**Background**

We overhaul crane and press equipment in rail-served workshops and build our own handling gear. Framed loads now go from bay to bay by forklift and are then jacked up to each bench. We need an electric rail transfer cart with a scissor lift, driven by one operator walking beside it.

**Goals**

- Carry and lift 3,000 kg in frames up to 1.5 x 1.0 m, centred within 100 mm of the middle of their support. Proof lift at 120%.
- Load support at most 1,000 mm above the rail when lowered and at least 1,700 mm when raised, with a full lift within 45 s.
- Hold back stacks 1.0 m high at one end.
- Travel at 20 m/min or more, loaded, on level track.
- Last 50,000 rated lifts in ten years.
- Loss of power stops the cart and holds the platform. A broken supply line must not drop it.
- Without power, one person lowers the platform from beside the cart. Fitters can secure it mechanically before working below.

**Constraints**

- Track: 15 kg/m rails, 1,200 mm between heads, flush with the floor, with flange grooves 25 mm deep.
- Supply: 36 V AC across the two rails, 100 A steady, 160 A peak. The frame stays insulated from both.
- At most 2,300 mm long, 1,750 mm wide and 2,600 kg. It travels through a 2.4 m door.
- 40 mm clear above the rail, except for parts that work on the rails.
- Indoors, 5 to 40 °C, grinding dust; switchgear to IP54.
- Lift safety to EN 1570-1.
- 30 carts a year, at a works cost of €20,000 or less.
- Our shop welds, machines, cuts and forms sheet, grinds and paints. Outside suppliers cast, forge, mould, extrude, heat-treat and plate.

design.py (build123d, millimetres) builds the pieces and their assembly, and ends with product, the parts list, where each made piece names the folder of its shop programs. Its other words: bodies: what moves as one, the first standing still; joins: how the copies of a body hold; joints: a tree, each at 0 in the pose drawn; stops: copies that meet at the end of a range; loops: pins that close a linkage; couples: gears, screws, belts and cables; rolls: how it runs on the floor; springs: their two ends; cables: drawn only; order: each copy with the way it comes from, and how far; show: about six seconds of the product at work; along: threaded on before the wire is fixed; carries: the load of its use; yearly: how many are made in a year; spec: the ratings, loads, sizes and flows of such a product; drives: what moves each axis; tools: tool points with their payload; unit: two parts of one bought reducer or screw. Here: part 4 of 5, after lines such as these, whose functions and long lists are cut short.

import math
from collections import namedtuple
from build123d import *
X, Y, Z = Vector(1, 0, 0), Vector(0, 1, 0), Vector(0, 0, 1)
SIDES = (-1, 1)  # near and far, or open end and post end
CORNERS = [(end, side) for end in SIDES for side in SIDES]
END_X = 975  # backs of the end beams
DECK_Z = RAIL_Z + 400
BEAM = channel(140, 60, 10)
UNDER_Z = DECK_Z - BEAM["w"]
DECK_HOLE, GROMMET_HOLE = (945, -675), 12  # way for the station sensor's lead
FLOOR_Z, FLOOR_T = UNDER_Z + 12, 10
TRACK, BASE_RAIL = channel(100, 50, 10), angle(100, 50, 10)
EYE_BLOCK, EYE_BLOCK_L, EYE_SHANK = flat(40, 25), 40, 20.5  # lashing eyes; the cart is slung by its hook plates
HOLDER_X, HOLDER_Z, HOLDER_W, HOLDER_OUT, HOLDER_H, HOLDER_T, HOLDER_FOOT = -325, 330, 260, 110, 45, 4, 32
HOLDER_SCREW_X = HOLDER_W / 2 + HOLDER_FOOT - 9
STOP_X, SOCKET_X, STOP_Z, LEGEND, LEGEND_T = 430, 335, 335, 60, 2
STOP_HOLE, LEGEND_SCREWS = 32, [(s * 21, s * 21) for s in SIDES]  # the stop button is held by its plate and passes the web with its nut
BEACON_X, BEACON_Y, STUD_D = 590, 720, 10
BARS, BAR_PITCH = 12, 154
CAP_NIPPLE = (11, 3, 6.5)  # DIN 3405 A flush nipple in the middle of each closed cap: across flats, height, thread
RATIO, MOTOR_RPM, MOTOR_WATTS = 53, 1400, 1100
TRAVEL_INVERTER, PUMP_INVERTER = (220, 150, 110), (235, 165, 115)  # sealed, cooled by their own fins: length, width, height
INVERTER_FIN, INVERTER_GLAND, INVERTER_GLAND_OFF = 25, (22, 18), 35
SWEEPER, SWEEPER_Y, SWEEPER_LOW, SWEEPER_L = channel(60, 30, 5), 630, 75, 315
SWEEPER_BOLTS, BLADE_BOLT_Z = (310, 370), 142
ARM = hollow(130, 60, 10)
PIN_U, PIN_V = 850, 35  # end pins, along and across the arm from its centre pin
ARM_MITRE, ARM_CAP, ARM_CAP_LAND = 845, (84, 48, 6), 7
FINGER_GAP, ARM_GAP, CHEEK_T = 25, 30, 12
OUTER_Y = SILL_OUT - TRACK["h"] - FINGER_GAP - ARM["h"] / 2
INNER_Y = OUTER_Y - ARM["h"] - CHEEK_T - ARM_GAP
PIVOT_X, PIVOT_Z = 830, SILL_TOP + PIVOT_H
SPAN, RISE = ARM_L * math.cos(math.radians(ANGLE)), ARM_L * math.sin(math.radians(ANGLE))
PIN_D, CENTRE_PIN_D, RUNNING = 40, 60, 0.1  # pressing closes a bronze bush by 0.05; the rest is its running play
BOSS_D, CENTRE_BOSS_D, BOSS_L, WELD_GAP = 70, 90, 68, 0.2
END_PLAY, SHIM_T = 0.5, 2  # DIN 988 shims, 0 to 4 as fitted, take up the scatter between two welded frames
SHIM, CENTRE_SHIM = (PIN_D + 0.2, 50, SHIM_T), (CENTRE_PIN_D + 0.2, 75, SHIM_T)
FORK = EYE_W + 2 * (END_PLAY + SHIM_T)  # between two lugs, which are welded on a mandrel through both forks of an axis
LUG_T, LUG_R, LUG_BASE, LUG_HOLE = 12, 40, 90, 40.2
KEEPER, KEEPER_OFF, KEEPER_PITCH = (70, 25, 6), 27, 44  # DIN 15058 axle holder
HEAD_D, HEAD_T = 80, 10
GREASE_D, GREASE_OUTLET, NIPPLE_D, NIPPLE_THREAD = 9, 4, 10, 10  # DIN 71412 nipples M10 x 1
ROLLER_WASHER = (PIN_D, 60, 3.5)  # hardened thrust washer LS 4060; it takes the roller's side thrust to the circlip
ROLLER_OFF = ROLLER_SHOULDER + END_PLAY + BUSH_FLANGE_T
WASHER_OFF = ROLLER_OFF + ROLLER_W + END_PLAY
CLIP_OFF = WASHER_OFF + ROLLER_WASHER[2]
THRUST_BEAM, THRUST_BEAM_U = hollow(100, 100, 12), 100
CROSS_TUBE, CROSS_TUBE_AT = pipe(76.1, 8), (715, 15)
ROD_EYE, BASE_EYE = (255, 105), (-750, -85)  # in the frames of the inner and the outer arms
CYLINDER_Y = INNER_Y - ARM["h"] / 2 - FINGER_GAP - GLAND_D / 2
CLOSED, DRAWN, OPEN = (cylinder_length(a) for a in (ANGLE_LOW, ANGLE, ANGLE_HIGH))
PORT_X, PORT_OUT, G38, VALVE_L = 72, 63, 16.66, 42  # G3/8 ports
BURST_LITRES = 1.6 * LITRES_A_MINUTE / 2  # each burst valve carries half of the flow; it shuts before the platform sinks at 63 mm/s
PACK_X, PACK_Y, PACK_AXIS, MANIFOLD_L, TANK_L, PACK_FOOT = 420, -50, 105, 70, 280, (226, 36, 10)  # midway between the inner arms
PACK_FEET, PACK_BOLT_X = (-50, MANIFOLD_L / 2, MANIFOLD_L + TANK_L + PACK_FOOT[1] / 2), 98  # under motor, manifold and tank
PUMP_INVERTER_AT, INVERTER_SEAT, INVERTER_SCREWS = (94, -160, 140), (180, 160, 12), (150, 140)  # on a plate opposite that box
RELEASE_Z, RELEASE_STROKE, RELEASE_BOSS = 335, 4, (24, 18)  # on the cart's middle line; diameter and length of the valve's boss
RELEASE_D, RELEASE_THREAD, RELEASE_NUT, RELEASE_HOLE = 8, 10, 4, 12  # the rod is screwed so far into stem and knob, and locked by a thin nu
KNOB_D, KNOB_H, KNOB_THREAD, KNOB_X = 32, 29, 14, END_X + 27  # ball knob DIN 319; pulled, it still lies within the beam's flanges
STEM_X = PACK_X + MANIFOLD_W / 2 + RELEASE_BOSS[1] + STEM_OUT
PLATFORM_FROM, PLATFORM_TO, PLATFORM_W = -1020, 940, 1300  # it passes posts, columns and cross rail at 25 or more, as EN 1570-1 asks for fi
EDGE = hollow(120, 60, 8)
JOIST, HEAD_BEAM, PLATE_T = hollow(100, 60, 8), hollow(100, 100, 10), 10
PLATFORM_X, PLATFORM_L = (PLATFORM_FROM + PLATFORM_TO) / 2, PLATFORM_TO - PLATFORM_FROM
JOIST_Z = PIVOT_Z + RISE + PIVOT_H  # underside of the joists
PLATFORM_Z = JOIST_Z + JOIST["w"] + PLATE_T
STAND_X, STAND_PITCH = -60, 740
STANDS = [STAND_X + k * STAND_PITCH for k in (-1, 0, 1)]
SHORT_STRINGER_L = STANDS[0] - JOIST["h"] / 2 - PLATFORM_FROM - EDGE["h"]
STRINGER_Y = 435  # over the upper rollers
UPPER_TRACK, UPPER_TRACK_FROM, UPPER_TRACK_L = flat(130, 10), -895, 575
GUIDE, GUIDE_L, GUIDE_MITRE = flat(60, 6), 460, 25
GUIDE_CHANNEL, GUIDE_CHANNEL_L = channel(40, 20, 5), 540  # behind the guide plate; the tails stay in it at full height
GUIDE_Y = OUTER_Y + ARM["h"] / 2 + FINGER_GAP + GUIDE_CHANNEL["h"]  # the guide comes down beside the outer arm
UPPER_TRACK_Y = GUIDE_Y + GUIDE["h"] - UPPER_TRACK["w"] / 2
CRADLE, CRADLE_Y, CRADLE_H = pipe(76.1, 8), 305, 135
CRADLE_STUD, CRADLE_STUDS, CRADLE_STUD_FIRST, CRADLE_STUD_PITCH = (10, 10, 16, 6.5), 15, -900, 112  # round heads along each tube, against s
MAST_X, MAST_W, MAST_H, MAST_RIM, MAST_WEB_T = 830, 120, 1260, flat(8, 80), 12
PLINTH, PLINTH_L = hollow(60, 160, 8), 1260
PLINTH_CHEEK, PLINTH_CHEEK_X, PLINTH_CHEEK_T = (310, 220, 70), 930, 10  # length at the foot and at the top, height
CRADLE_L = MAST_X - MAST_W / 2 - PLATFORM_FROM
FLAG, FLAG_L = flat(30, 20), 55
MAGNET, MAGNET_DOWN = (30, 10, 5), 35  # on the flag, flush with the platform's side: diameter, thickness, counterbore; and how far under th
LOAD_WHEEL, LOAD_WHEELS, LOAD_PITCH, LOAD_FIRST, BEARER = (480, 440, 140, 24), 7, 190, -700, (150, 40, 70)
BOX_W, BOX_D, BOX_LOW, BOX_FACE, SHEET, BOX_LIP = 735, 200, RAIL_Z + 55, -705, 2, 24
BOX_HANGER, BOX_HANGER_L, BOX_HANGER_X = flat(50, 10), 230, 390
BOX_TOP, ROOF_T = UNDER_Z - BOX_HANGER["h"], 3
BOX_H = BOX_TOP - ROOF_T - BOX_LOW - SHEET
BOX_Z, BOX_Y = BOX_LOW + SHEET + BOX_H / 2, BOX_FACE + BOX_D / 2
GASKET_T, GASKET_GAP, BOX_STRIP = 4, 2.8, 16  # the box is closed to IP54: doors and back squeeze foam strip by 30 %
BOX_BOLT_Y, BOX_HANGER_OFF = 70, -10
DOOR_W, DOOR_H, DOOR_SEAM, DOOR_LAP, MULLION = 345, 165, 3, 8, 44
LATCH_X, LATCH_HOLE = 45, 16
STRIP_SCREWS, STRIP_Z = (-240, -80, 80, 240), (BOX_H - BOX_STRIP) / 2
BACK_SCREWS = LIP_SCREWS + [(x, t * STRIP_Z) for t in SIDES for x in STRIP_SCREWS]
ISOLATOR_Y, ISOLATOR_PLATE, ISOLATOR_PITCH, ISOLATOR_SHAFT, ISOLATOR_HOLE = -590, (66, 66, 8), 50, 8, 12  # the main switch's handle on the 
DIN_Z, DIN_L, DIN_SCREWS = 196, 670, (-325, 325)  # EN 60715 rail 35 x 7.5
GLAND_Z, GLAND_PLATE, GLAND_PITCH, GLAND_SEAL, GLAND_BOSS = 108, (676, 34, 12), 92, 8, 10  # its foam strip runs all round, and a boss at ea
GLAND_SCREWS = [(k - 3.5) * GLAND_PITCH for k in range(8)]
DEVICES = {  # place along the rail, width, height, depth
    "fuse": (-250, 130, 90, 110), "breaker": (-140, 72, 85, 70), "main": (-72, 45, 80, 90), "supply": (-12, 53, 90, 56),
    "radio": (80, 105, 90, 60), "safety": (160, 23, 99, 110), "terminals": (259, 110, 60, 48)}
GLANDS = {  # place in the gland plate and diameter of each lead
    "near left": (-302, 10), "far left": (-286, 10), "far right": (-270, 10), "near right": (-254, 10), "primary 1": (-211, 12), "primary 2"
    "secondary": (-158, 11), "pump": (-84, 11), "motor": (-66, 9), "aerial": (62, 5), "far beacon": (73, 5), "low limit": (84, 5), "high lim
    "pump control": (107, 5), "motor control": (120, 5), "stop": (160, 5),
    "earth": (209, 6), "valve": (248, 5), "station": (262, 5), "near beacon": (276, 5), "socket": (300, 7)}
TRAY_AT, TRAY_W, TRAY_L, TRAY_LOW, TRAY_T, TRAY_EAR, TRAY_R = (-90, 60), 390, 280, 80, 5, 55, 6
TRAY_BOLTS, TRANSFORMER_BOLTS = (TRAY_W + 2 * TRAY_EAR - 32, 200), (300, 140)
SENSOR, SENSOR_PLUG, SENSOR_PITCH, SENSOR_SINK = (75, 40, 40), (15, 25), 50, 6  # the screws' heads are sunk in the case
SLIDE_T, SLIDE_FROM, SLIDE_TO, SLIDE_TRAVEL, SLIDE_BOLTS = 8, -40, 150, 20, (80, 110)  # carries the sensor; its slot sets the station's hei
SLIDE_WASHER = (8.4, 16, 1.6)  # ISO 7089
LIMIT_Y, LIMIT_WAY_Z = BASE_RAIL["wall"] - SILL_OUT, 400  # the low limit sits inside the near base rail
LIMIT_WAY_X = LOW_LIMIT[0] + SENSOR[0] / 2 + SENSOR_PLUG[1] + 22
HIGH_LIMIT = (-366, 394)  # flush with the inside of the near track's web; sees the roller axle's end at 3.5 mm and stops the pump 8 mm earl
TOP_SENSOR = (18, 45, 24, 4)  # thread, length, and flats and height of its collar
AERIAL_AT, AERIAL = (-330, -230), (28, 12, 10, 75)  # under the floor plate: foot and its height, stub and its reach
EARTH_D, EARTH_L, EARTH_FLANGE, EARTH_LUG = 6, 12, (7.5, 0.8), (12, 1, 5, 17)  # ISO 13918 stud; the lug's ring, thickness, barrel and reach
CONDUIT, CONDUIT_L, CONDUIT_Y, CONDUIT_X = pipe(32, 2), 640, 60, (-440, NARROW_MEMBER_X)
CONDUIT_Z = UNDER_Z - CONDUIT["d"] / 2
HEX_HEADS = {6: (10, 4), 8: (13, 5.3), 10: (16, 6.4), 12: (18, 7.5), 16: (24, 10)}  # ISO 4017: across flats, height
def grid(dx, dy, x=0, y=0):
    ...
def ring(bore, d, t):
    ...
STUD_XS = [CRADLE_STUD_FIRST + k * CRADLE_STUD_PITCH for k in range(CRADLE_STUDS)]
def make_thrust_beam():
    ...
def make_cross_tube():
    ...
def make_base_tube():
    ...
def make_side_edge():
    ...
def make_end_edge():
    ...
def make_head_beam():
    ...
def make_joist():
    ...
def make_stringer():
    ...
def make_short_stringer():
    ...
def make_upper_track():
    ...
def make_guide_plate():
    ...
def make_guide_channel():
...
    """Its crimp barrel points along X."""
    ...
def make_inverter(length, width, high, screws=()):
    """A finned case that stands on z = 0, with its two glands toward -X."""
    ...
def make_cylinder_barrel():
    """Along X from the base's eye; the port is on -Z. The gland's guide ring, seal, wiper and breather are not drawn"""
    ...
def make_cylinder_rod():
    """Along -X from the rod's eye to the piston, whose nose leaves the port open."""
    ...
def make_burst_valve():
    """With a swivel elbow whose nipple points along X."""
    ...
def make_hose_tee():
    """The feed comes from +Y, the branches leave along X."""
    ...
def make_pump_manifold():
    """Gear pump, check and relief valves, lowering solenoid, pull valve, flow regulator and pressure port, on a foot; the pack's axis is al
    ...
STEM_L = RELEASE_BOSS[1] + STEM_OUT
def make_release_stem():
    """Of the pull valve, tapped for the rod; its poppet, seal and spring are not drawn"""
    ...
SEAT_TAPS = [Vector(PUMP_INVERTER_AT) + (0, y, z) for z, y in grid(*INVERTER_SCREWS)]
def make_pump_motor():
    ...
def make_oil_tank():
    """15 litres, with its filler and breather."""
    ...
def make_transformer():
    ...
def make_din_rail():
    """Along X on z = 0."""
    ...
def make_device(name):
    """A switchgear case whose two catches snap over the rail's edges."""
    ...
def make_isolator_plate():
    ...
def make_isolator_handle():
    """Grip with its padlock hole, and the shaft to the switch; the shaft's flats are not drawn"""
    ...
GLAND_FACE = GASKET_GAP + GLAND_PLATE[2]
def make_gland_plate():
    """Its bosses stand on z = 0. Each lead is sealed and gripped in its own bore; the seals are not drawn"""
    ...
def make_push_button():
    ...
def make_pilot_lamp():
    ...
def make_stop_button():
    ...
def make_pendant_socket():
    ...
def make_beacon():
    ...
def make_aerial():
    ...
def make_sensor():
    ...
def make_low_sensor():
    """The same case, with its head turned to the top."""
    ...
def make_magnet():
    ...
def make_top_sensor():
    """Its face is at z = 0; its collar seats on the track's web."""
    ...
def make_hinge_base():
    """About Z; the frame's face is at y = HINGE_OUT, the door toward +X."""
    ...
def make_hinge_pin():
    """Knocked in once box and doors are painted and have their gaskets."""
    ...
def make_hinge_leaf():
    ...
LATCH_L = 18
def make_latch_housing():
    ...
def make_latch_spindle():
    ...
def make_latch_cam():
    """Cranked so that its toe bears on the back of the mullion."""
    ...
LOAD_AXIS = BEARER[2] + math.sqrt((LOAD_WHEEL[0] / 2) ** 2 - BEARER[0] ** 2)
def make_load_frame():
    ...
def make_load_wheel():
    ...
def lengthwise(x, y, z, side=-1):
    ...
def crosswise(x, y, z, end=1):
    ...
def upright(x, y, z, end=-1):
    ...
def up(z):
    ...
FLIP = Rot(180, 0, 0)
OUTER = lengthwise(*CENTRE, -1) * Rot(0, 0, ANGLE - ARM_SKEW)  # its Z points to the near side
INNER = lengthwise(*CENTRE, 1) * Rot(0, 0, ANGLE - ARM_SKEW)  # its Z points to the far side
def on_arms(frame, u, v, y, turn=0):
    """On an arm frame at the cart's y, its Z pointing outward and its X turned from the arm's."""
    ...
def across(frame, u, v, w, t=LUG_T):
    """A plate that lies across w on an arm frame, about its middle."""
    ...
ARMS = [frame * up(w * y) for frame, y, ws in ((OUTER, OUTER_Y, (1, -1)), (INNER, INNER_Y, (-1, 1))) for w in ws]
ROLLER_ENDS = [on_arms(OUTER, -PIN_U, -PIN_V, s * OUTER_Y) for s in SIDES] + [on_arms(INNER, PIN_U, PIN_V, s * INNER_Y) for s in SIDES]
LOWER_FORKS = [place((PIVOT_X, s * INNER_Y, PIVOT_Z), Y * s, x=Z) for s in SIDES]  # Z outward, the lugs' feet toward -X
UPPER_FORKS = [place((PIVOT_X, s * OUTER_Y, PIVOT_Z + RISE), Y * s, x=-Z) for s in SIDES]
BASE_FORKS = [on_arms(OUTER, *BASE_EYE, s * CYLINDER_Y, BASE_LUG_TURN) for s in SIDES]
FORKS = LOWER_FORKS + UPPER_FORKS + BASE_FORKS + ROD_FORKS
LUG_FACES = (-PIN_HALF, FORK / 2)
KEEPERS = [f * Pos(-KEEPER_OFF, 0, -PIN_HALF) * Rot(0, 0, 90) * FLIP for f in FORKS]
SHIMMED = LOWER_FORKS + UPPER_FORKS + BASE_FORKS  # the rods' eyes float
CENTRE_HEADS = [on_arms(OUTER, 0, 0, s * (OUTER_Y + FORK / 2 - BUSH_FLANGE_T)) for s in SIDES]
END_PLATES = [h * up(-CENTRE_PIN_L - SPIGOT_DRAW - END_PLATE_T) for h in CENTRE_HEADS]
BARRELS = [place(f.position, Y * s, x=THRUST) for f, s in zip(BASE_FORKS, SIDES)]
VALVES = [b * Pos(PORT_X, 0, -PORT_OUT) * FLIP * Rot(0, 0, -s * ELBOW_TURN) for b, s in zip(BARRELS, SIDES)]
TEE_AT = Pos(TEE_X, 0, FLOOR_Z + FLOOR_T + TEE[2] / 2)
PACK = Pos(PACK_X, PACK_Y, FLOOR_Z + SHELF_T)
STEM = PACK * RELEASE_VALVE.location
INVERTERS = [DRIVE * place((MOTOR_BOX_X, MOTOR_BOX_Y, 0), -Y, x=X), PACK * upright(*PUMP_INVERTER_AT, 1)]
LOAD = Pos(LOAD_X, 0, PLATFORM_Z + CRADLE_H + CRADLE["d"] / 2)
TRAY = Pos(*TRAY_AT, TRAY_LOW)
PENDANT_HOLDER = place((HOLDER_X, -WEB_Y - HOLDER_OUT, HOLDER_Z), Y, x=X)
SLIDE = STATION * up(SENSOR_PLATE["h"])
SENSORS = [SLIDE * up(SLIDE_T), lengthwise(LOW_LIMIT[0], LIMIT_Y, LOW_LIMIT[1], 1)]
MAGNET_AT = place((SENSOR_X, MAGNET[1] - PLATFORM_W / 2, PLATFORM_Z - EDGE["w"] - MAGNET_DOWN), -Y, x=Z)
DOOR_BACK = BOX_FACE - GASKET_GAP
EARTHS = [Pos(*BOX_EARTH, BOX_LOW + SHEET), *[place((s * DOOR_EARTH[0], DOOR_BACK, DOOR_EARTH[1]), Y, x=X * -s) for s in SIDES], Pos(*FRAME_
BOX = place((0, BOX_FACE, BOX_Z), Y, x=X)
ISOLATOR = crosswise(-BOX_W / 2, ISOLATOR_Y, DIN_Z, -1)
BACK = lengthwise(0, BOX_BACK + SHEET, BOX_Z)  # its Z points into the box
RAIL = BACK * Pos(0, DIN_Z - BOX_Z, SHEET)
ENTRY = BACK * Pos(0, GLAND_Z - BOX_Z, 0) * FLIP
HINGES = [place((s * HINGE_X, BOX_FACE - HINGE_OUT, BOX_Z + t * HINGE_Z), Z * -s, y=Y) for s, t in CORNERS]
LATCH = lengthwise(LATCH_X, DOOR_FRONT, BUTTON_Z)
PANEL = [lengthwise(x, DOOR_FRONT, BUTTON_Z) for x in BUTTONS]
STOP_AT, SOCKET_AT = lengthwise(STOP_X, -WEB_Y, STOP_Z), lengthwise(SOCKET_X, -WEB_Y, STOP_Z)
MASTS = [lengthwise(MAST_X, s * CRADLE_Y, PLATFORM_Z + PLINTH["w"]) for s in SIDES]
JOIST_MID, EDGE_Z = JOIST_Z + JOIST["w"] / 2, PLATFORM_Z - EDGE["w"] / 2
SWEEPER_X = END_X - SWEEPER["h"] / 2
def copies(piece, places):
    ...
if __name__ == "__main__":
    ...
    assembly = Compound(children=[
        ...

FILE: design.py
        *copies(make_lock_nut(8), [lengthwise(e * SWEEPER_X, s * (SWEEPER_Y - SWEEPER["w"] / 2), BLADE_BOLT_Z, -s) for e, s in CORNERS]),  # Blade nut
        *copies(make_hex_bolt(10, 16), [crosswise(e * (END_X - SWEEPER["wall"]), s * SWEEPER_Y, z, -e) for e, s in CORNERS for z in SWEEPER_BOLTS]),  # Sweeper bolt

        *copies(make_arm(), ARMS),  # Arm
        *copies(make_arm_cap(), [a * Rot(0, 0, turn) * Pos(ARM_MITRE - ARM["w"] / 2, -ARM["w"] / 2, 0) * Rot(0, 0, 45) * Pos(ARM_CAP[0] / 2 + ARM_CAP_LAND, 0, 0) * Rot(90, 0, 0) for a in ARMS for turn in (0, 180)]),  # Arm cap
        *copies(make_pivot_boss(), LOWER_FORKS + UPPER_FORKS),  # Pivot boss
        *copies(make_outer_centre_boss(), [on_arms(OUTER, 0, 0, s * OUTER_Y) for s in SIDES]),  # Outer centre boss
        *copies(make_inner_centre_boss(), [on_arms(INNER, 0, 0, s * INNER_Y) for s in SIDES]),  # Inner centre boss
        *copies(make_lower_roller_axle(), ROLLER_ENDS[:2]),  # Lower roller axle
        *copies(make_upper_roller_axle(), ROLLER_ENDS[2:]),  # Upper roller axle
        INNER * Pos(THRUST_BEAM_U, 0, 0) * Rot(0, 90, 0) * make_thrust_beam(),  # Thrust beam-1
        *copies(make_cross_tube(), [INNER * Pos(e * CROSS_TUBE_AT[0], e * CROSS_TUBE_AT[1], 0) * Rot(0, 90, 0) for e in SIDES]),  # Cross tube
        *copies(make_rod_lug(), [across(INNER, *ROD_EYE, s * CYLINDER_Y + k * (FORK + LUG_T) / 2 * s) for s, k in CORNERS]),  # Rod lug
        *copies(make_arm_cheek(), [across(OUTER, -PIN_U, -PIN_V, -s * (OUTER_Y - ARM["h"] / 2 - CHEEK_T / 2), CHEEK_T) for s in SIDES]),  # Arm cheek
        OUTER * Pos(-PIN_U, -PIN_V, 0) * Rot(0, 90, 0) * make_base_tube(),  # Base tube-1
        *copies(make_base_lug(), [f * up(z) for f in BASE_FORKS for z in LUG_FACES]),  # Base lug
        *copies(make_bush(), [f * turn * up(BOSS_L / 2) for f in LOWER_FORKS + UPPER_FORKS for turn in (Pos(), FLIP)]),  # Bush
        *copies(make_roller_bush(), [r * up(ROLLER_OFF) * FLIP for r in ROLLER_ENDS]),  # Roller bush
        *copies(make_centre_bush(), [on_arms(OUTER, 0, 0, s * (OUTER_Y - BOSS_L / 2)) * FLIP for s in SIDES]),  # Centre bush
        *copies(make_roller(), [r * up(ROLLER_OFF) for r in ROLLER_ENDS]),  # Roller
        *copies(ring(*ROLLER_WASHER), [r * up(WASHER_OFF) for r in ROLLER_ENDS]),  # Roller washer
        *copies(make_circlip(PIN_D), [r * up(CLIP_OFF) for r in ROLLER_ENDS]),  # Roller circlip
        *copies(make_centre_pin(), CENTRE_HEADS),  # Centre pin
        *copies(ring(*CENTRE_SHIM), [h * up(-CENTRE_JOURNAL_L) for h in CENTRE_HEADS]),  # Centre shim
        *copies(make_end_plate(), END_PLATES),  # End plate
        *copies(make_hex_bolt(10, 30), [p * Pos(x, y, 0) * FLIP for p in END_PLATES for x, y in END_BOLTS]),  # Centre pin screw
        *copies(ring(*SHIM), [f * up(z) for f in SHIMMED for z in (-FORK / 2, FORK / 2 - SHIM_T)]),  # Shim
        *copies(make_pivot_pin(), [f * Rot(0, 0, 90) for f in FORKS]),  # Pivot pin
        *copies(make_keeper(), KEEPERS),  # Keeper
        *copies(make_hex_bolt(8, 16), [k * Pos(s * KEEPER_PITCH / 2, 0, KEEPER[2]) for k in KEEPERS for s in SIDES]),  # Keeper bolt
        *copies(make_grease_nipple(), [f * up(PIN_FACE) for f in FORKS] + [h * up(HEAD_T) for h in CENTRE_HEADS]),  # Grease nipple

        *copies(make_cylinder_barrel(), BARRELS),  # Cylinder barrel
        *copies(make_cylinder_rod(), [b * Pos(DRAWN, 0, 0) for b in BARRELS]),  # Cylinder rod
        *copies(make_burst_valve(), VALVES),  # Burst valve
        TEE_AT * make_hose_tee(),  # Hose tee-1
        PACK * make_pump_manifold(),  # Pump manifold-1
        PACK * make_pump_motor(),  # Pump motor-1
        PACK * make_oil_tank(),  # Oil tank-1
        INVERTERS[1] * make_inverter(*PUMP_INVERTER, grid(*INVERTER_SCREWS)),  # Pump inverter-1
        *copies(make_socket_screw(6, 100), [INVERTERS[1] * Pos(x, y, PUMP_INVERTER[2] - INVERTER_FIN) for x, y in grid(*INVERTER_SCREWS)]),  # Inverter screw
        *copies(make_hex_bolt(10, 20), [PACK * Pos(s * PACK_BOLT_X, y, PACK_FOOT[2]) for y in PACK_FEET for s in SIDES]),  # Pack bolt
        STEM * make_release_stem(),  # Release stem-1
        STEM * up(STEM_L - RELEASE_THREAD) * make_release_rod(),  # Release rod-1
        crosswise(END_X + BEAM["wall"], 0, RELEASE_Z) * make_release_bush(),  # Release bush-1
        *copies(make_nut(RELEASE_D, HEX_HEADS[RELEASE_D][0], RELEASE_NUT), [crosswise(STEM_X, 0, RELEASE_Z), crosswise(KNOB_X, 0, RELEASE_Z, -1)]),  # Release nut
        crosswise(KNOB_X, 0, RELEASE_Z) * make_release_knob(),  # Release knob-1

        *copies(make_side_edge(), [lengthwise(PLATFORM_X, s * (PLATFORM_W - EDGE["h"]) / 2, EDGE_Z, s) for s in SIDES]),  # Side edge
        *copies(make_end_edge(), [crosswise(PLATFORM_X + e * (PLATFORM_L - EDGE["h"]) / 2, 0, EDGE_Z, e) for e in SIDES]),  # End edge
        crosswise(PIVOT_X, 0, JOIST_MID) * make_head_beam(),  # Head beam-1
        *copies(make_joist(), [crosswise(x, 0, JOIST_MID) for x in STANDS]),  # Joist
        *copies(make_stringer(), [lengthwise(STAND_X + e * STAND_PITCH / 2, s * STRINGER_Y, JOIST_MID) for e, s in CORNERS]),  # Stringer
        *copies(make_short_stringer(), [lengthwise(PLATFORM_FROM + EDGE["h"] + SHORT_STRINGER_L / 2, s * STRINGER_Y, JOIST_MID) for s in SIDES]),  # Short stringer
        Pos(PLATFORM_X, 0, PLATFORM_Z - PLATE_T) * make_platform_deck(),  # Platform deck-1
        *copies(make_upper_track(), [Pos(UPPER_TRACK_FROM + UPPER_TRACK_L / 2, s * UPPER_TRACK_Y, JOIST_Z - UPPER_TRACK["h"] / 2) for s in SIDES]),  # Upper track
        *copies(make_guide_plate(), [lengthwise(UPPER_TRACK_FROM + GUIDE_L / 2, s * (GUIDE_Y + GUIDE["h"] / 2), JOIST_Z - UPPER_TRACK["h"] - GUIDE["w"] / 2) for s in SIDES]),  # Guide plate
        *copies(make_guide_channel(), [lengthwise(UPPER_TRACK_FROM + GUIDE_CHANNEL_L / 2, s * GUIDE_Y, PIVOT_Z + RISE, -s) for s in SIDES]),  # Guide channel
        MAGNET_AT * Pos(MAGNET_DOWN - FLAG_L / 2, 0, -FLAG["h"] / 2) * make_sensor_flag(),  # Sensor flag-1
        MAGNET_AT * make_magnet(),  # Magnet-1
        MAGNET_AT * up(MAGNET[1] - MAGNET[2]) * make_socket_screw(5, 16),  # Magnet screw-1
        *copies(make_cradle_stand(), [upright(x, s * CRADLE_Y, PLATFORM_Z) for s in SIDES for x in STANDS]),  # Cradle stand
        *copies(make_cradle_tube(), [Pos(PLATFORM_FROM + CRADLE_L / 2, s * CRADLE_Y, PLATFORM_Z + CRADLE_H) for s in SIDES]),  # Cradle tube
        *copies(make_cradle_stud(), [Pos(x, s * CRADLE_Y, LOAD.position.Z) for s in SIDES for x in STUD_XS]),  # Cradle stud
        crosswise(PLATFORM_FROM, 0, PLATFORM_Z, -1) * make_stop_plate(),  # Stop plate-1
        crosswise(MAST_X, 0, PLATFORM_Z + PLINTH["w"] / 2) * make_plinth(),  # Plinth-1
        *copies(make_plinth_cheek(), [lengthwise(PLINTH_CHEEK_X, s * (PLINTH_L + PLINTH_CHEEK_T) / 2 + PLINTH_CHEEK_T / 2, PLATFORM_Z) for s in SIDES]),  # Plinth cheek
        *copies(make_mast_rim(), MASTS),  # Mast rim
        *copies(make_mast_web(), [m * up(-MAST_WEB_T / 2) for m in MASTS]),  # Mast web
        LOAD * make_load_frame(),  # Load frame-1
        *copies(make_load_wheel(), [crosswise(LOAD_FIRST + k * LOAD_PITCH, 0, LOAD.position.Z + LOAD_AXIS) for k in range(LOAD_WHEELS)]),  # Load wheel

        BOX * make_box_body(),  # Box body-1
        Pos(0, BOX_Y, BOX_LOW) * make_box_floor(),  # Box floor-1
        *copies(make_box_strip(), [BOX * Pos(0, -t * STRIP_Z, BOX_D - SHEET) for t in SIDES]),  # Box strip
        Pos(0, BOX_Y, BOX_TOP - ROOF_T) * make_box_roof(),  # Box roof-1
        *copies(make_hex_bolt(8, 12), [Pos(x, y, BOX_TOP - ROOF_T) * FLIP for x, y in grid(2 * BOX_HANGER_X, 2 * BOX_BOLT_Y, 0, BOX_Y)]),  # Box bolt
        BACK * make_box_back(),  # Box back-1
        BACK * up(SHEET) * make_gasket((STRIP_L, BOX_H - 2 * BOX_STRIP), BOX_STRIP, BACK_SCREWS),  # Back gasket-1
        *copies(make_tapping_screw(13), [BACK * Pos(x, y, 0) * FLIP for x, y in BACK_SCREWS]),  # Box screw
        *copies(make_tapping_screw(9.5), [RAIL * Pos(x, 0, 1) for x in DIN_SCREWS]),  # Rail screw
        RAIL * make_din_rail(),  # DIN rail-1
        RAIL * Pos(DEVICES["fuse"][0], 0, 0) * make_device("fuse"),  # Main switch-1
        ISOLATOR * make_isolator_plate(),  # Isolator plate-1
        ISOLATOR * make_isolator_handle(),  # Isolator handle-1
        *copies(make_tapping_screw(16), [ISOLATOR * Pos(x, y, ISOLATOR_PLATE[2]) for x, y in ISOLATOR_SCREWS]),  # Isolator screw
        RAIL * Pos(DEVICES["breaker"][0], 0, 0) * make_device("breaker"),  # Breaker-1
        RAIL * Pos(DEVICES["main"][0], 0, 0) * make_device("main"),  # Contactor-1
        RAIL * Pos(DEVICES["supply"][0], 0, 0) * make_device("supply"),  # Control supply-1
        RAIL * Pos(DEVICES["safety"][0], 0, 0) * make_device("safety"),  # Safety relay-1
        RAIL * Pos(DEVICES["radio"][0], 0, 0) * make_device("radio"),  # Radio controller-1
        RAIL * Pos(DEVICES["terminals"][0], 0, 0) * make_device("terminals"),  # Terminal strip-1
        ENTRY * make_gland_plate(),  # Gland plate-1
        ENTRY * up(GASKET_GAP) * FLIP * make_gasket([size - 2 * GLAND_SEAL for size in GLAND_PLATE[:2]], GLAND_SEAL),  # Gland gasket-1
        *copies(make_tapping_screw(22), [ENTRY * Pos(x, 0, GLAND_FACE) for x in GLAND_SCREWS]),  # Gland screw
        lengthwise(-DOOR_X, DOOR_BACK, BOX_Z) * make_button_door(),  # Button door-1
        lengthwise(0, DOOR_BACK, BOX_Z, 1) * make_door_lip(),  # Door lip-1
        lengthwise(DOOR_X, DOOR_BACK, BOX_Z) * make_latch_door(),  # Latch door-1
        *copies(make_gasket((OPENING_W, OPENING_H), DOOR_LAP), [lengthwise(x, DOOR_BACK, BOX_Z, 1) for x, _ in OPENINGS]),  # Door gasket
        *copies(make_hinge_base(), HINGES),  # Hinge base
        *copies(make_hinge_leaf(), HINGES),  # Hinge leaf
        *copies(make_hinge_pin(), HINGES),  # Hinge pin
        LATCH * make_latch_housing(),  # Latch housing-1
        LATCH * up(5.1) * make_latch_spindle(),  # Latch spindle-1
        LATCH * up(-SHEET) * FLIP * make_nut(LATCH_HOLE, 24, 8),  # Latch nut-1
        LATCH * up(-LATCH_L - 0.1) * make_latch_cam(),  # Latch cam-1
        LATCH * up(-LATCH_L - 3.1) * FLIP * make_socket_screw(5, 8),  # Latch screw-1
        *copies(make_push_button(), PANEL[:2]),  # Push button
        PANEL[2] * make_pilot_lamp(),  # Power lamp-1
        PANEL[3] * make_pilot_lamp(),  # Fault lamp-1
        STOP_AT * make_legend_plate(),  # Legend plate-1
        STOP_AT * up(LEGEND_T) * make_stop_button(),  # Stop button-1
        SOCKET_AT * make_pendant_socket(),  # Pendant socket-1
        *copies(make_nut(22, 26, 5), [p * up(-SHEET) * FLIP for p in PANEL] + [STOP_AT * FLIP, SOCKET_AT * up(-BEAM["wall"]) * FLIP]),  # Panel nut
        *copies(make_hex_bolt(6, 12), [STOP_AT * Pos(x, y, LEGEND_T) for x, y in LEGEND_SCREWS]),  # Legend bolt
        PENDANT_HOLDER * make_pendant_holder(),  # Pendant holder-1
        *copies(make_hex_bolt(6, 12), [PENDANT_HOLDER * Pos(s * HOLDER_SCREW_X, 0, HOLDER_OUT - HOLDER_T) * FLIP for s in SIDES]),  # Holder bolt
        *copies(make_beacon(), [Pos(-s * BEACON_X, s * BEACON_Y, UNDER_Z) * FLIP for s in SIDES]),  # Beacon
        SLIDE * make_sensor_slide(),  # Sensor slide-1
        *copies(ring(*SLIDE_WASHER), [SLIDE * Pos(x, 0, SLIDE_T) for x in SLIDE_BOLTS]),  # Slide washer
        *copies(make_hex_bolt(8, 20), [SLIDE * Pos(x, 0, SLIDE_T + SLIDE_WASHER[2]) for x in SLIDE_BOLTS]),  # Slide bolt
        SENSORS[0] * make_sensor(),  # Sensor-1
        SENSORS[1] * make_low_sensor(),  # Low sensor-1
        *copies(make_socket_screw(5, 40), [p * Pos(s * SENSOR_PITCH / 2, 0, SENSOR[2] - SENSOR_SINK) for p in SENSORS for s in SIDES]),  # Sensor screw
        lengthwise(HIGH_LIMIT[0], LIMIT_Y, HIGH_LIMIT[1]) * make_top_sensor(),  # Top sensor-1
        *copies(make_grommet(), [Pos(*DECK_HOLE, DECK_Z), lengthwise(LIMIT_WAY_X, LIMIT_Y, LIMIT_WAY_Z, 1)]),  # Grommet
        Pos(*AERIAL_AT, FLOOR_Z) * FLIP * make_aerial(),  # Aerial-1
        *copies(make_earth_stud(), EARTHS),  # Earth stud
        *copies(make_lug(EARTH_LUG, EARTH_D), [e * up(EARTH_FLANGE[1]) for e in EARTHS]),  # Earth lug
        *copies(make_lock_nut(EARTH_D), [e * up(EARTH_FLANGE[1] + EARTH_LUG[1]) for e in EARTHS]),  # Earth nut
        *copies(make_conduit_bush(), [lengthwise(x, CONDUIT_Y + s * CONDUIT_L / 2, CONDUIT_Z, s) for x in CONDUIT_X for s in SIDES]),  # Conduit bush
        TRAY * make_transformer_tray(),  # Transformer tray-1
        TRAY * up(TRAY_T) * make_transformer(),  # Transformer-1
        *copies(make_hex_bolt(8, 20), [TRAY * Pos(x, y, 0) * FLIP for x, y in grid(*TRANSFORMER_BOLTS)]),  # Transformer bolt
        *copies(make_lock_nut(8), [TRAY * Pos(x, y, TRAY_T + 4) for x, y in grid(*TRANSFORMER_BOLTS)]),  # Transformer nut
        *copies(make_hex_bolt(10, 16), [TRAY * Pos(x, y, TRAY_H - TRAY_T) * FLIP for x, y in grid(*TRAY_BOLTS)]),  # Tray bolt
    ])


# ================================================================ Product
def n(piece, *numbers):
    return [f"{piece}-{k}" for k in numbers]


def every(piece, count):
    return n(piece, *range(1, count + 1))


def made(material, finish, *pieces):
    return {p: {"folder": p.lower().replace(" ", "_"), "material": material, "finish": finish} for p in pieces}


def bought(name, finish=None, material=None, grams=None, *threads):
    return {k: v for k, v in dict(bought=name, finish=finish, material=material, grams=grams, threads=list(threads)).items() if v}


def thread(male, d, pitch, start, end):
    start, end = ([0, 0, v] if isinstance(v, (int, float)) else list(v) for v in (start, end))
    return {"male": male, "d": d, "pitch": pitch, "from": start, "to": end}


S235, S355, CRMO, LAMINATE = "mild steel S235", "structural steel S355", "alloy steel 42CrMo4", "phenolic laminate"
ORANGE, GREY, BLACK, PALE = "#f4611a paint", "#7d8797 paint", "#1e2024 paint", "#cfd0c4 paint"
GEAR_MOTOR = f"helical-bevel brake gear motor 1.1 kW 3 x 230 V 1400 rpm with mounted IP65 inverter for 1 x 230 V, 20 Nm spring brake, reducer {RATIO}:1 with 45 mm hollow shaft"
CYLINDER = "single-acting hydraulic cylinder 90/50 x 360, 160 bar, bushed eyes 40, polyurethane seals, wiper and breather"
POWER_PACK = ("hydraulic power pack 2.2 kW 3 x 230 V with mounted IP65 inverter for 1 x 230 V, 7.5 l/min, check valve, relief 160 bar, "
              "lowering valve 24 V and spring-shut manual pull valve, both ahead of a pressure-compensated lowering flow regulator 7.5 l/min, 15 l tank")
BEARING = "spherical roller bearing 22211, 55 x 100 x 25"
HINGE, LATCH_UNIT = "weld-on cabinet hinge 40 mm with 120 degree stop and loose pin", "quarter-turn cabinet latch M16 with key-locked wing handle, IP65"
ISOLATOR_UNIT, INDEX_PLUNGER = "padlockable rotary handle with shaft for a main switch, IP65", "spring-loaded index plunger M16, pin 8, stroke 10"
PANEL_THREAD = thread(True, 22, 1, 0, -24)

PIECES = {
    **made(S235, ORANGE, "Near beam", "Far beam", "End beam", "Sill", "Wide member", "Narrow member", "Pivot beam", "Pack shelf", "Deck strip",
           "End strip", "Hook plate", "Drive pad", "Box hanger", "Conduit", "Rest pad", "Eye block", "Prop tube", "Prop lever", "Prop bracket", "Corner post", "Post cap", "Near column", "Far column",
           "Column cap", "Cross rail", "Sensor plate", "Sensor slide", "Fence stile", "Fence bar", "Side edge", "End edge", "Head beam", "Joist",
           "Stringer", "Short stringer", "Platform deck", "Sensor flag", "Cradle stand", "Cradle tube", "Stop plate", "Plinth", "Plinth cheek", "Mast rim", "Mast web"),
    **made(S355, ORANGE, "Floor plate", "Prop", "Fence rail"),
    **{name: piece | {"inside": GREY} for name, piece in made(S355, ORANGE, "Lower track", "Near base rail", "Far base rail").items()},
    **made(S355, GREY, "Arm", "Arm cap", "Pivot boss", "Outer centre boss", "Inner centre boss", "Lower roller axle", "Upper roller axle", "Thrust beam", "Cross tube", "Rod lug",
           "Arm cheek", "Base tube", "Base lug", "Pivot lug", "Upper track", "Guide plate"),
    **made(S355, "#3c424c paint", "Guide channel"),
    **made(S235, BLACK, "Housing pad", "Collector hanger", "Sweeper arm", "Transformer tray"),
    **made(S235, "blackened steel", "Collector plunger", "Shoe carrier"),
    **made(S235, "zinc steel", "Keeper", "End plate"),
    **made("steel DC01", PALE, "Box body", "Box floor", "Box roof", "Box back", "Box strip", "Button door", "Door lip", "Latch door"),
    **made(S235, PALE, "Pendant holder"),
    **made("steel DC01", "white paint", "Legend plate"),
    **made(CRMO, "steel", "Idle axle", "Driven axle", "Drive shaft"),
    **made(CRMO, "blackened steel", "Pivot pin", "Centre pin", "Roller"),
    **made("ductile iron", BLACK, "Bearing housing"),
    **made("steel C45", BLACK, "Bearing cap", "Through cap"),
    **made("phosphor bronze", "bronze", "Bush", "Centre bush"),
    **made("brass C360", "brass", "Collector shoe"),
    **made(LAMINATE, "black plastic", "Collector holder", "Insulating plate", "Insulating bush", "Housing dowel"),
    **made("acetal (POM)", "dark grey plastic", "Sweeper blade"),
    **made("spring steel", "steel", "Collector spring"),
    **made("stainless steel 304", "steel", "Release rod"),
    "Wheel": {"folder": "wheel", "material": CRMO, "finish": "steel", "inside": "#b01c1c paint"},  # the casting grade is G42CrMo4

    **{name: bought(size) for name, size in {
        "Fence bolt": "ISO4017 M8x35", "Cap screw": "ISO4762 M8x20", "Housing bolt": "ISO4017 M16x65", "Drive bolt": "ISO4017 M10x25",
        "Shoe bolt": "ISO4017 M6x16", "Guide screw": "ISO4017 M6x16", "Terminal bolt": "ISO4017 M10x80", "Collector bolt": "ISO4017 M8x60", "Blade bolt": "ISO4017 M8x70",
        "Blade nut": "ISO7040 M8", "Sweeper bolt": "ISO4017 M10x16", "Centre pin screw": "ISO4017 M10x30", "Keeper bolt": "ISO4017 M8x16", "Pack bolt": "ISO4017 M10x20",
        "Box bolt": "ISO4017 M8x12", "Box screw": "TAPPING 4.8x13", "Rail screw": "TAPPING 4.8x9.5", "Gland screw": "TAPPING 4.8x22", "Latch nut": "ISO4035 M16x1.5",
        "Latch screw": "ISO4762 M5x8", "Holder bolt": "ISO4017 M6x12", "Sensor screw": "ISO4762 M5x40", "Transformer bolt": "ISO4017 M8x20", "Tray bolt": "ISO4017 M10x16",
        "Transformer nut": "ISO7040 M8", "Earth nut": "ISO7040 M6", "Legend bolt": "ISO4017 M6x12", "Isolator screw": "TAPPING 4.8x16",
        "Terminal back nut": "ISO4035 M10", "Terminal nut": "ISO4032 M10", "Inverter screw": "ISO4762 M6x100", "Shoe terminal bolt": "ISO4017 M8x16",
        "Slide bolt": "ISO4017 M8x20", "Slide washer": "ISO7089 M8", "Magnet screw": "ISO4762 M5x16", "Release nut": "ISO4035 M8"}.items()},
    "Pad bolt": bought("ISO4017 M12x25", ORANGE),
    "Cradle stud": bought("round-head rivet DIN 124 10 x 10, welded in", ORANGE, "mild steel", 12),
    "Prop pin": bought("clevis pin 25 x 100 with a circlip groove, C45", "zinc steel", "steel", 410),
    "Prop clip": bought("circlip DIN 471 25 x 1.2", "blackened steel", "spring steel", 2) | {"flexible": True},
    "Prop lock body": bought(INDEX_PLUNGER, "blackened steel", "steel", 35, thread(True, 16, 2, 0, -LOCK_THREAD)),
    "Prop lock pin": bought(INDEX_PLUNGER, "black plastic", "steel", 35),
    "Shim": bought("shim ring DIN 988 40 x 50 x 2", "steel", "steel", 11),
    "Centre shim": bought("shim ring DIN 988 60 x 75 x 2", "steel", "steel", 25),
    "Housing washer": bought("heavy washer DIN 7349 17 x 40 x 6", "zinc steel", "steel", 48),
    "Housing spring washer": bought("conical spring washer DIN 6796 M16", "blackened steel", "spring steel", 30),
    "Terminal spring washer": bought("conical spring washer DIN 6796 M10", "zinc steel", "spring steel", 6),
    "Terminal lug": bought("tinned copper crimp lug 25 mm2, M10", "zinc steel", "copper", 13),
    "Shoe lug": bought("tinned copper crimp lug 25 mm2, M8", "zinc steel", "copper", 13),
    "Shoe spring washer": bought("conical spring washer DIN 6796 M8", "zinc steel", "spring steel", 3),
    "Eye bolt": bought("eye bolt DIN 580 M12, 340 kg", ORANGE, "steel", 180, thread(True, 12, 1.75, 0, -EYE_SHANK)),
    "Collector washer": bought("large washer ISO 7093 M8", "zinc steel", "steel", 6),
    "Terminal washer": bought("large washer ISO 7093 M10", "zinc steel", "steel", 12),
    "Wheel key": bought("parallel key DIN 6885 A 18 x 11 x 70", "steel", "steel", 100),
    "Shaft key": bought("parallel key DIN 6885 A 14 x 9 x 100", "steel", "steel", 95),
    "Coupling key": bought("parallel key DIN 6885 A 12 x 8 x 45", "steel", "steel", 32),
    "Bearing inner ring": bought(BEARING, "steel", "steel", 500),
    "Bearing outer ring": bought(BEARING, "steel", "steel", 340),
    "Axle circlip": bought("circlip DIN 471 55 x 2", "blackened steel", "spring steel", 12) | {"flexible": True},
    "Shaft circlip": bought("circlip DIN 471 45 x 1.75", "blackened steel", "spring steel", 8) | {"flexible": True},
    "Roller circlip": bought("circlip DIN 471 40 x 1.75", "blackened steel", "spring steel", 6) | {"flexible": True},
    "Housing seal": bought("radial shaft seal 62 x 85 x 10 NBR", "black rubber", "rubber NBR", 45),  # the seals are drawn as fitted, without their oversize
    "Cap seal": bought("radial shaft seal 45 x 62 x 8 NBR", "black rubber", "rubber NBR", 20),
    "Reducer case": bought(GEAR_MOTOR, "#2c3440 paint", "cast iron", 21000),
    "Reducer output": bought(GEAR_MOTOR, "steel", "steel", 7000),
    "Motor stator": bought(GEAR_MOTOR, "#2c3440 paint", "aluminium", 11000),
    "Motor rotor": bought(GEAR_MOTOR, "steel", "steel", 5500),
    "Motor brake": bought(GEAR_MOTOR, "zinc steel", "steel", 3500),
    "Fan cowl": bought(GEAR_MOTOR, "#2c3440 paint", "steel", 800),
    "Inverter": bought(GEAR_MOTOR, "#2c3440 paint", "aluminium", 3200),
    "Coupling": bought("curved-tooth gear coupling size 65 with insulating nylon sleeve, bores 40, 380 Nm", "#d8d2b8 plastic", "steel", 4200),
    "Roller bush": bought("PTFE-lined flanged bush ISO 3547 40 x 44 x 26, flange 53, maintenance free", "bronze", "steel", 58),
    "Roller washer": bought("hardened and ground thrust washer LS 40 x 60 x 3.5", "steel", "bearing steel 100Cr6", 42),
    "Cap nipple": bought("flush grease nipple DIN 3405 A M10 x 1", "blackened steel", "steel", 5, thread(True, NIPPLE_D, 1, 0, -CAP_NIPPLE[2])),
    "Grease nipple": bought("grease nipple DIN 71412 A M10 x 1", "brass", "steel", 7, thread(True, NIPPLE_D, 1, 0, -5.5)),
    "Cylinder barrel": bought(CYLINDER, GREY, "steel", 14000, thread(False, G38, 1.337, (PORT_X, 0, -PORT_OUT), (PORT_X, 0, 16 - PORT_OUT))),
    "Cylinder rod": bought(CYLINDER, "chrome", "steel", 10000),
    "Burst valve": bought(f"hose-burst valve G3/8 set to {BURST_LITRES:g} l/min, with swivel elbow and G1/4 hose nipple, 350 bar", "zinc steel", "steel", 130, thread(True, G38, 1.337, 0, -12)),
    "Hose tee": bought("weld-on hydraulic distribution block with one G3/8 and two G1/4 hose nipples, 250 bar", ORANGE, "mild steel", 980),
    "Pump manifold": bought(POWER_PACK, "aluminium", "aluminium", 6000),
    "Release stem": bought(POWER_PACK, "steel", "steel", 30, thread(False, RELEASE_D, 1.25, STEM_L, STEM_L - RELEASE_THREAD - 2)),
    "Release knob": bought("ball knob DIN 319 32 x M8, red", "#d02020 plastic", "bakelite", 22, thread(False, RELEASE_D, 1.25, 0, KNOB_THREAD)),
    "Release bush": bought("ribbed push-in bush, bore 8.5, for a 12 mm hole", "black plastic", "PA6", 1),  # its ribs are not drawn
    "Pump motor": bought(POWER_PACK, "#b4b8bd paint", "aluminium", 19000, *[thread(False, 6, 1, at, at - X * INVERTER_SEAT[2]) for at in SEAT_TAPS]),
    "Pump inverter": bought(POWER_PACK, BLACK, "aluminium", 4200),
    "Oil tank": bought(POWER_PACK, BLACK, "steel", 6500),  # dry; it takes ISO VG 46 oil
    "Transformer": bought("single-phase isolating transformer 36 V to 230 V, 5 kVA, with thermal cut-out and covered terminals", "#3a3a38 paint", "steel", 48000),
    "DIN rail": bought("DIN rail EN 60715 35 x 7.5, 670 long", "zinc steel", "steel", 220),
    "Main switch": bought("side-operated main switch with fuses and covered feed terminals, 2-pole 160 A, DIN rail", "light grey plastic", "PA6", 1500),
    "Isolator plate": bought(ISOLATOR_UNIT, "yellow plastic", "PA6", 40),
    "Isolator handle": bought(ISOLATOR_UNIT, "#d02020 plastic", "PA6", 55),
    "Breaker": bought("residual current circuit breaker with overload protection, 2-pole C20 30 mA type B 230 V, DIN rail", "white plastic", "PA6", 380),
    "Contactor": bought("contactor 25 A 230 V, coil 24 V, DIN rail", "light grey plastic", "PA6", 420),
    "Control supply": bought("power supply 230 V to 24 V 2.5 A, DIN rail", "dark grey plastic", "PC", 300),
    "Safety relay": bought("emergency stop safety relay 24 V, DIN rail", "yellow plastic", "PA6", 180),
    "Radio controller": bought("radio remote receiver with logic relay, 8 inputs and 8 relay outputs 24 V, DIN rail", "light grey plastic", "PC", 400),
    "Terminal strip": bought("terminal block strip, 20 ways 2.5 mm2, 8 of them earth, DIN rail", "#b8b49c plastic", "PA6", 220),
    "Door gasket": bought("self-adhesive closed-cell EPDM foam strip 8 x 4", "black rubber", "foam", 5),
    "Back gasket": bought("self-adhesive closed-cell EPDM foam strip 16 x 4", "black rubber", "foam", 17),
    "Gland gasket": bought("self-adhesive closed-cell EPDM foam strip 8 x 4", "black rubber", "foam", 7),
    "Gland plate": bought(f"cable gland plate with {len(GLANDS)} clamping seals", "black plastic", "PA6", 260),
    "Hinge base": bought(f"frame half of a {HINGE}", PALE, "mild steel", 26),
    "Hinge leaf": bought(f"door half of a {HINGE}", PALE, "mild steel", 12),
    "Hinge pin": bought("grooved hinge pin 4 x 40", "zinc steel", "mild steel", 4),
    "Latch housing": bought(LATCH_UNIT, "black plastic", "zinc", 45, thread(True, LATCH_HOLE, 1.5, 0, -LATCH_L)),
    "Latch spindle": bought(LATCH_UNIT, "black plastic", "zinc", 30, thread(False, 5, 0.8, -LATCH_L - 8, 2 - LATCH_L)),
    "Latch cam": bought("cranked cam 34 mm for quarter-turn latches", "zinc steel", "steel", 20),
    "Push button": bought("push button 22 mm, 24 V 1 A", "black plastic", "PA6", 30, PANEL_THREAD),
    "Power lamp": bought("pilot lamp 22 mm, red LED, 24 V 0.5 W", "#f0303c plastic", "PC", 20, PANEL_THREAD),
    "Fault lamp": bought("pilot lamp 22 mm, yellow LED, 24 V 0.5 W", "#e8b818 plastic", "PC", 20, PANEL_THREAD),
    "Stop button": bought("emergency stop button 22 mm, 2 break contacts, 24 V", "#d02020 plastic", "PA6", 55, PANEL_THREAD),
    "Pendant socket": bought("keyed 7-pole panel socket 22 mm with cap, 24 V", "zinc steel", "zinc", 50, PANEL_THREAD),
    "Panel nut": bought("panel nut M22 x 1", "zinc steel", "brass", 8, thread(False, 22, 1, 0, 5)),
    "Beacon": bought("flashing beacon with sounder, 24 V 3 W, M10 stud", "#f02828 plastic", "PC", 90, thread(True, STUD_D, 1.5, 0, -STUD_D)),
    "Aerial": bought("stub aerial 433 MHz with lead, M10 stud", "black plastic", "PC", 45, thread(True, STUD_D, 1.5, 0, -STUD_D)),
    "Earth stud": bought("weld stud ISO 13918 PT M6 x 12, for an earth lead", "copper", "mild steel", 3, thread(True, EARTH_D, 1, EARTH_FLANGE[1], EARTH_FLANGE[1] + EARTH_L)),
    "Earth lug": bought("crimp ring lug M6 for an earth lead", "zinc steel", "copper", 2),
    "Sensor": bought("magnetic proximity sensor 24 V, 60 mm range with a 30 x 10 magnet, turnable head, M12 plug", "#e0c030 plastic", "PBT", 200),
    "Magnet": bought("actuating magnet 30 x 10 in a plastic case, counterbored for M5", "#e8401c plastic", "PA6", 30),
    "Low sensor": bought("inductive proximity sensor 24 V, non-flush, 50 mm range, turnable head, M12 plug", "#e0c030 plastic", "PBT", 200),
    "Top sensor": bought("inductive proximity sensor M18 x 1, 24 V, flush, 8 mm range, M12 plug", "chrome", "brass", 50, thread(True, TOP_SENSOR[0], 1, 0, TRACK["wall"])),
    "Conduit bush": bought("ribbed push-in end bush for 32 mm steel conduit", "black plastic", "LDPE", 3),  # its ribs are not drawn
    "Grommet": bought("cable grommet 5 mm for a 12 mm hole", "black rubber", "rubber EPDM", 2),
    "Load frame": bought("test load, welded frame", "#7a3f4a paint", "steel") | {"prop": True},
    "Load wheel": bought("test load, crane wheel 440", "#6c7482 paint", "steel") | {"prop": True},
}

NAMES = ("near", "far")
ROLLER_AXLES = every("Lower roller axle", 2) + every("Upper roller axle", 2)
STATIONS = ("near left", "far left", "near right", "far right")


def pinned(k):
    """A pivot pin with what holds and greases it."""
    return n("Pivot pin", k) + n("Keeper", k) + n("Grease nipple", k) + n("Keeper bolt", 2 * k - 1, 2 * k)


def shimmed(k):
    return pinned(k) + n("Shim", 2 * k - 1, 2 * k)


def earthed(k):
    return n("Earth stud", k) + n("Earth lug", k) + n("Earth nut", k)


def shoe_terminal(k):
    return n("Shoe lug", k) + n("Shoe spring washer", k) + n("Shoe terminal bolt", k)


def turning(w):
    return n("Wheel", w) + n("Wheel key", w) + n("Bearing inner ring", 2 * w - 1, 2 * w) + n("Axle circlip", 2 * w - 1, 2 * w)


BODIES = {
    "chassis": ["Near beam-1"],
    "driven wheels": turning(3) + turning(4) + every("Driven axle", 2) + every("Coupling", 2) + every("Coupling key", 4) + every("Shaft circlip", 2)
    + ["Drive shaft-1", "Shaft key-1", "Reducer output-1"],
    "rotor": ["Motor rotor-1"],
    **{f"{s} idle wheel": turning(k) + n("Idle axle", k) for k, s in enumerate(NAMES, 1)},
    "inner arms": n("Arm", 3, 4) + n("Arm cap", 5, 6, 7, 8) + n("Pivot boss", 1, 2) + n("Bush", 1, 2, 3, 4) + every("Inner centre boss", 2) + every("Centre pin", 2)
    + every("Centre shim", 2) + every("End plate", 2) + every("Centre pin screw", 4) + n("Grease nipple", 9, 10)
    + every("Upper roller axle", 2) + n("Roller washer", 3, 4) + n("Roller circlip", 3, 4) + ["Thrust beam-1"] + every("Cross tube", 2) + every("Rod lug", 4) + pinned(7) + pinned(8),
    "outer arms": n("Arm", 1, 2) + n("Arm cap", 1, 2, 3, 4) + n("Pivot boss", 3, 4) + n("Bush", 5, 6, 7, 8) + every("Outer centre boss", 2) + every("Centre bush", 2)
    + every("Lower roller axle", 2) + n("Roller washer", 1, 2) + n("Roller circlip", 1, 2) + every("Arm cheek", 2) + ["Base tube-1"] + every("Base lug", 4) + shimmed(5) + shimmed(6),
    "platform": every("Side edge", 2) + every("End edge", 2) + every("Joist", 3) + every("Stringer", 4) + every("Short stringer", 2) + every("Upper track", 2)
    + every("Guide plate", 2) + every("Guide channel", 2) + every("Cradle stand", 6) + every("Cradle tube", 2) + every("Plinth cheek", 2) + every("Mast rim", 2) + every("Mast web", 2)
    + ["Head beam-1", "Platform deck-1", "Sensor flag-1", "Magnet-1", "Magnet screw-1", "Stop plate-1", "Plinth-1"] + n("Pivot lug", 5, 6, 7, 8) + shimmed(3) + shimmed(4)
    + every("Cradle stud", 2 * CRADLE_STUDS) + ["Load frame-1"] + every("Load wheel", LOAD_WHEELS),
    "prop": every("Prop", 2) + ["Prop tube-1", "Prop lever-1"],
    "prop lock": ["Prop lock pin-1"],
    "release": ["Release stem-1", "Release rod-1", "Release knob-1"] + every("Release nut", 2),
    **{f"roller {k}": n("Roller", k) + n("Roller bush", k) for k in range(1, 5)},
    **{f"{s} barrel": n("Cylinder barrel", k) + n("Burst valve", k) for k, s in enumerate(NAMES, 1)},
    **{f"{s} rod": n("Cylinder rod", k) for k, s in enumerate(NAMES, 1)},
    **{f"{s} shoe": n("Collector plunger", k) + n("Shoe carrier", k) + n("Collector shoe", k) + n("Shoe bolt", 2 * k - 1, 2 * k) + shoe_terminal(k) for k, s in enumerate(STATIONS, 1)},
    "button door": ["Button door-1", "Door lip-1", "Door gasket-1", "Power lamp-1", "Fault lamp-1"] + n("Hinge leaf", 1, 2) + every("Push button", 2) + every("Panel nut", 4) + earthed(2),
    "latch door": ["Latch door-1", "Door gasket-2", "Latch housing-1", "Latch nut-1"] + n("Hinge leaf", 3, 4) + earthed(3),
    "latch": ["Latch spindle-1", "Latch cam-1", "Latch screw-1"],
    "isolator": ["Isolator handle-1"],
}


def joined(how, first, *others):
    return [[first, other, how] for other in others]


def weld(first, *others):  # MAG fillet welds; the base tube's bevelled ends are welded through, and the bevels of the thrust beam and the arms' centre seats are filled first
    return joined("weld", first, *others)


# The shoes' terminal bolts and the sensor slide's are fitted dry.
JOINS = []
for k, (beam, column, base_rail) in enumerate(([f"{side} {piece}-1" for piece in ("beam", "column", "base rail")] for side in ("Near", "Far")), 1):
    door = ("Button door-1", "Latch door-1")[k - 1]
    JOINS += weld(beam, *every("End beam", 2), f"Deck strip-{k}", *n("Hook plate", k, k + 2), *n("Housing pad", 2 * k - 1, 2 * k + 3), *n("Collector hanger", k, k + 2))
    JOINS += weld(f"Sill-{k}", *every("End beam", 2), "Wide member-1", "Narrow member-1", "Pivot beam-1", "Floor plate-1", "Pack shelf-1", f"Lower track-{k}",
                  base_rail, *n("Housing pad", 2 * k, 2 * k + 4), *n("Collector hanger", k, k + 2))
    JOINS += weld(f"Deck strip-{k}", f"Lower track-{k}", base_rail) + weld(f"End strip-{k}", f"End beam-{k}") + weld(f"Box hanger-{k}", "Near beam-1", "Sill-1")
    JOINS += weld(f"Corner post-{k}", "End beam-1", f"Post cap-{k}") + weld(column, "End beam-2", f"Column cap-{k}", "Cross rail-1")
    JOINS += weld(f"Rest pad-{k}", "Pivot beam-1", f"Sill-{k}") + weld(f"Eye block-{k}", "End strip-1", "End beam-1")
    JOINS += [w for rail in n("Fence rail", 2 * k - 1, 2 * k) for w in weld(rail, *n("Fence stile", 2 * k - 1, 2 * k), *n("Fence bar", *range(BARS * (k - 1) + 1, BARS * k + 1)))]
    JOINS += weld(f"Arm-{k}", *n("Arm cap", 2 * k - 1, 2 * k), f"Pivot boss-{k + 2}", f"Outer centre boss-{k}", f"Lower roller axle-{k}", f"Arm cheek-{k}")
    JOINS += weld(f"Arm cheek-{k}", f"Lower roller axle-{k}")
    JOINS += weld(f"Arm-{k + 2}", *n("Arm cap", 2 * k + 3, 2 * k + 4), f"Pivot boss-{k}", f"Inner centre boss-{k}", f"Upper roller axle-{k}", "Thrust beam-1", *every("Cross tube", 2))
    JOINS += joined("press", f"Outer centre boss-{k}", f"Centre bush-{k}") + weld(f"Prop-{k}", "Prop tube-1") + joined("snap", f"Prop pin-{k}", f"Prop clip-{k}")
    JOINS += weld(f"Side edge-{k}", *every("End edge", 2), "Head beam-1", *every("Joist", 3), "Platform deck-1", f"Plinth cheek-{k}")
    JOINS += weld(f"Stringer-{k}", *n("Joist", 1, 2), f"Upper track-{k}") + weld(f"Stringer-{k + 2}", *n("Joist", 2, 3))
    JOINS += weld(f"Short stringer-{k}", "End edge-1", "Joist-1", f"Upper track-{k}") + weld(f"Guide plate-{k}", f"Upper track-{k}", f"Guide channel-{k}") + weld(f"Upper track-{k}", "Joist-1")
    JOINS += weld(f"Cradle tube-{k}", *n("Cradle stand", 3 * k - 2, 3 * k - 1, 3 * k), "Stop plate-1", f"Mast rim-{k}") + weld(f"Mast rim-{k}", f"Mast web-{k}")
    JOINS += weld(f"Cradle tube-{k}", *n("Cradle stud", *range(CRADLE_STUDS * (k - 1) + 1, CRADLE_STUDS * k + 1)))
    JOINS += weld("Plinth-1", f"Mast rim-{k}", f"Mast web-{k}", f"Plinth cheek-{k}")
    JOINS += weld(door, *n("Hinge leaf", 2 * k - 1, 2 * k)) + joined("glue", door, f"Door gasket-{k}")
    JOINS += weld(f"Box strip-{k}", "Box body-1", ("Box floor-1", "Box roof-1")[k - 1])
    JOINS += joined("press", f"Coupling-{k}", "Drive shaft-1", f"Driven axle-{k}") + joined("press", f"Through cap-{k}", f"Cap seal-{k}")
JOINS += weld("Floor plate-1", "Wide member-1", "Narrow member-1", "Hose tee-1") + weld("Conduit-1", "Wide member-1") + weld("Conduit-2", "Narrow member-1")
JOINS += weld("Prop tube-1", "Prop lever-1") + weld("End beam-1", "Prop bracket-1") + [[f"Conduit-{(k + 1) // 2}", f"Conduit bush-{k}", "press"] for k in range(1, 5)]
JOINS += weld("Pivot beam-1", "Drive pad-1", *every("Pivot lug", 4), *n("Eye block", 3, 4))
JOINS += weld("Near column-1", "Sensor plate-1") + joined("press", "End beam-2", "Release bush-1") + joined("glue", "Gland plate-1", "Gland gasket-1")
JOINS += [[stud, sheet, "weld"] for sheet, stud in zip(("Box floor-1", "Button door-1", "Latch door-1", "Floor plate-1"), every("Earth stud", 4))]  # stud welds, masked in painting
JOINS += weld("Thrust beam-1", *every("Rod lug", 4)) + weld("Base tube-1", *every("Arm cheek", 2), *every("Base lug", 4))
JOINS += weld("Head beam-1", *n("Pivot lug", 5, 6, 7, 8)) + weld("Sensor flag-1", "Side edge-1", "End edge-2") + weld("End edge-1", "Stop plate-1")
JOINS += weld("Platform deck-1", *every("End edge", 2), *every("Joist", 3), "Head beam-1", *every("Cradle stand", 6), "Plinth-1")
JOINS += weld("Box body-1", "Box floor-1", "Box roof-1", *every("Hinge base", 4)) + weld("Button door-1", "Door lip-1") + joined("glue", "Box back-1", "Back gasket-1")
JOINS += [[f"Hinge base-{k}", f"Hinge pin-{k}", "press"] for k in range(1, 5)]
AXLES = every("Idle axle", 2) + every("Driven axle", 2)
for k in range(1, 5):
    JOINS += joined("press", AXLES[k - 1], f"Wheel-{k}", *n("Bearing inner ring", 2 * k - 1, 2 * k)) + joined("snap", AXLES[k - 1], *n("Axle circlip", 2 * k - 1, 2 * k))
    JOINS += joined("press", f"Pivot boss-{k}", *n("Bush", 2 * k - 1, 2 * k)) + joined("press", f"Roller-{k}", f"Roller bush-{k}")
    JOINS += joined("snap", ROLLER_AXLES[k - 1], f"Roller circlip-{k}") + weld(f"Collector plunger-{k}", f"Shoe carrier-{k}")
JOINS += [[f"Bearing housing-{k}", f"Housing seal-{k}", "press"] for k in range(1, 9)] + joined("snap", "Drive shaft-1", *every("Shaft circlip", 2))
JOINS += [[f"Bearing housing-{(k + 1) // 2}", f"Housing dowel-{k}", "press"] for k in range(1, 17)]
SWITCHGEAR = ["Main switch-1", "Breaker-1", "Contactor-1", "Control supply-1", "Safety relay-1", "Radio controller-1", "Terminal strip-1"]
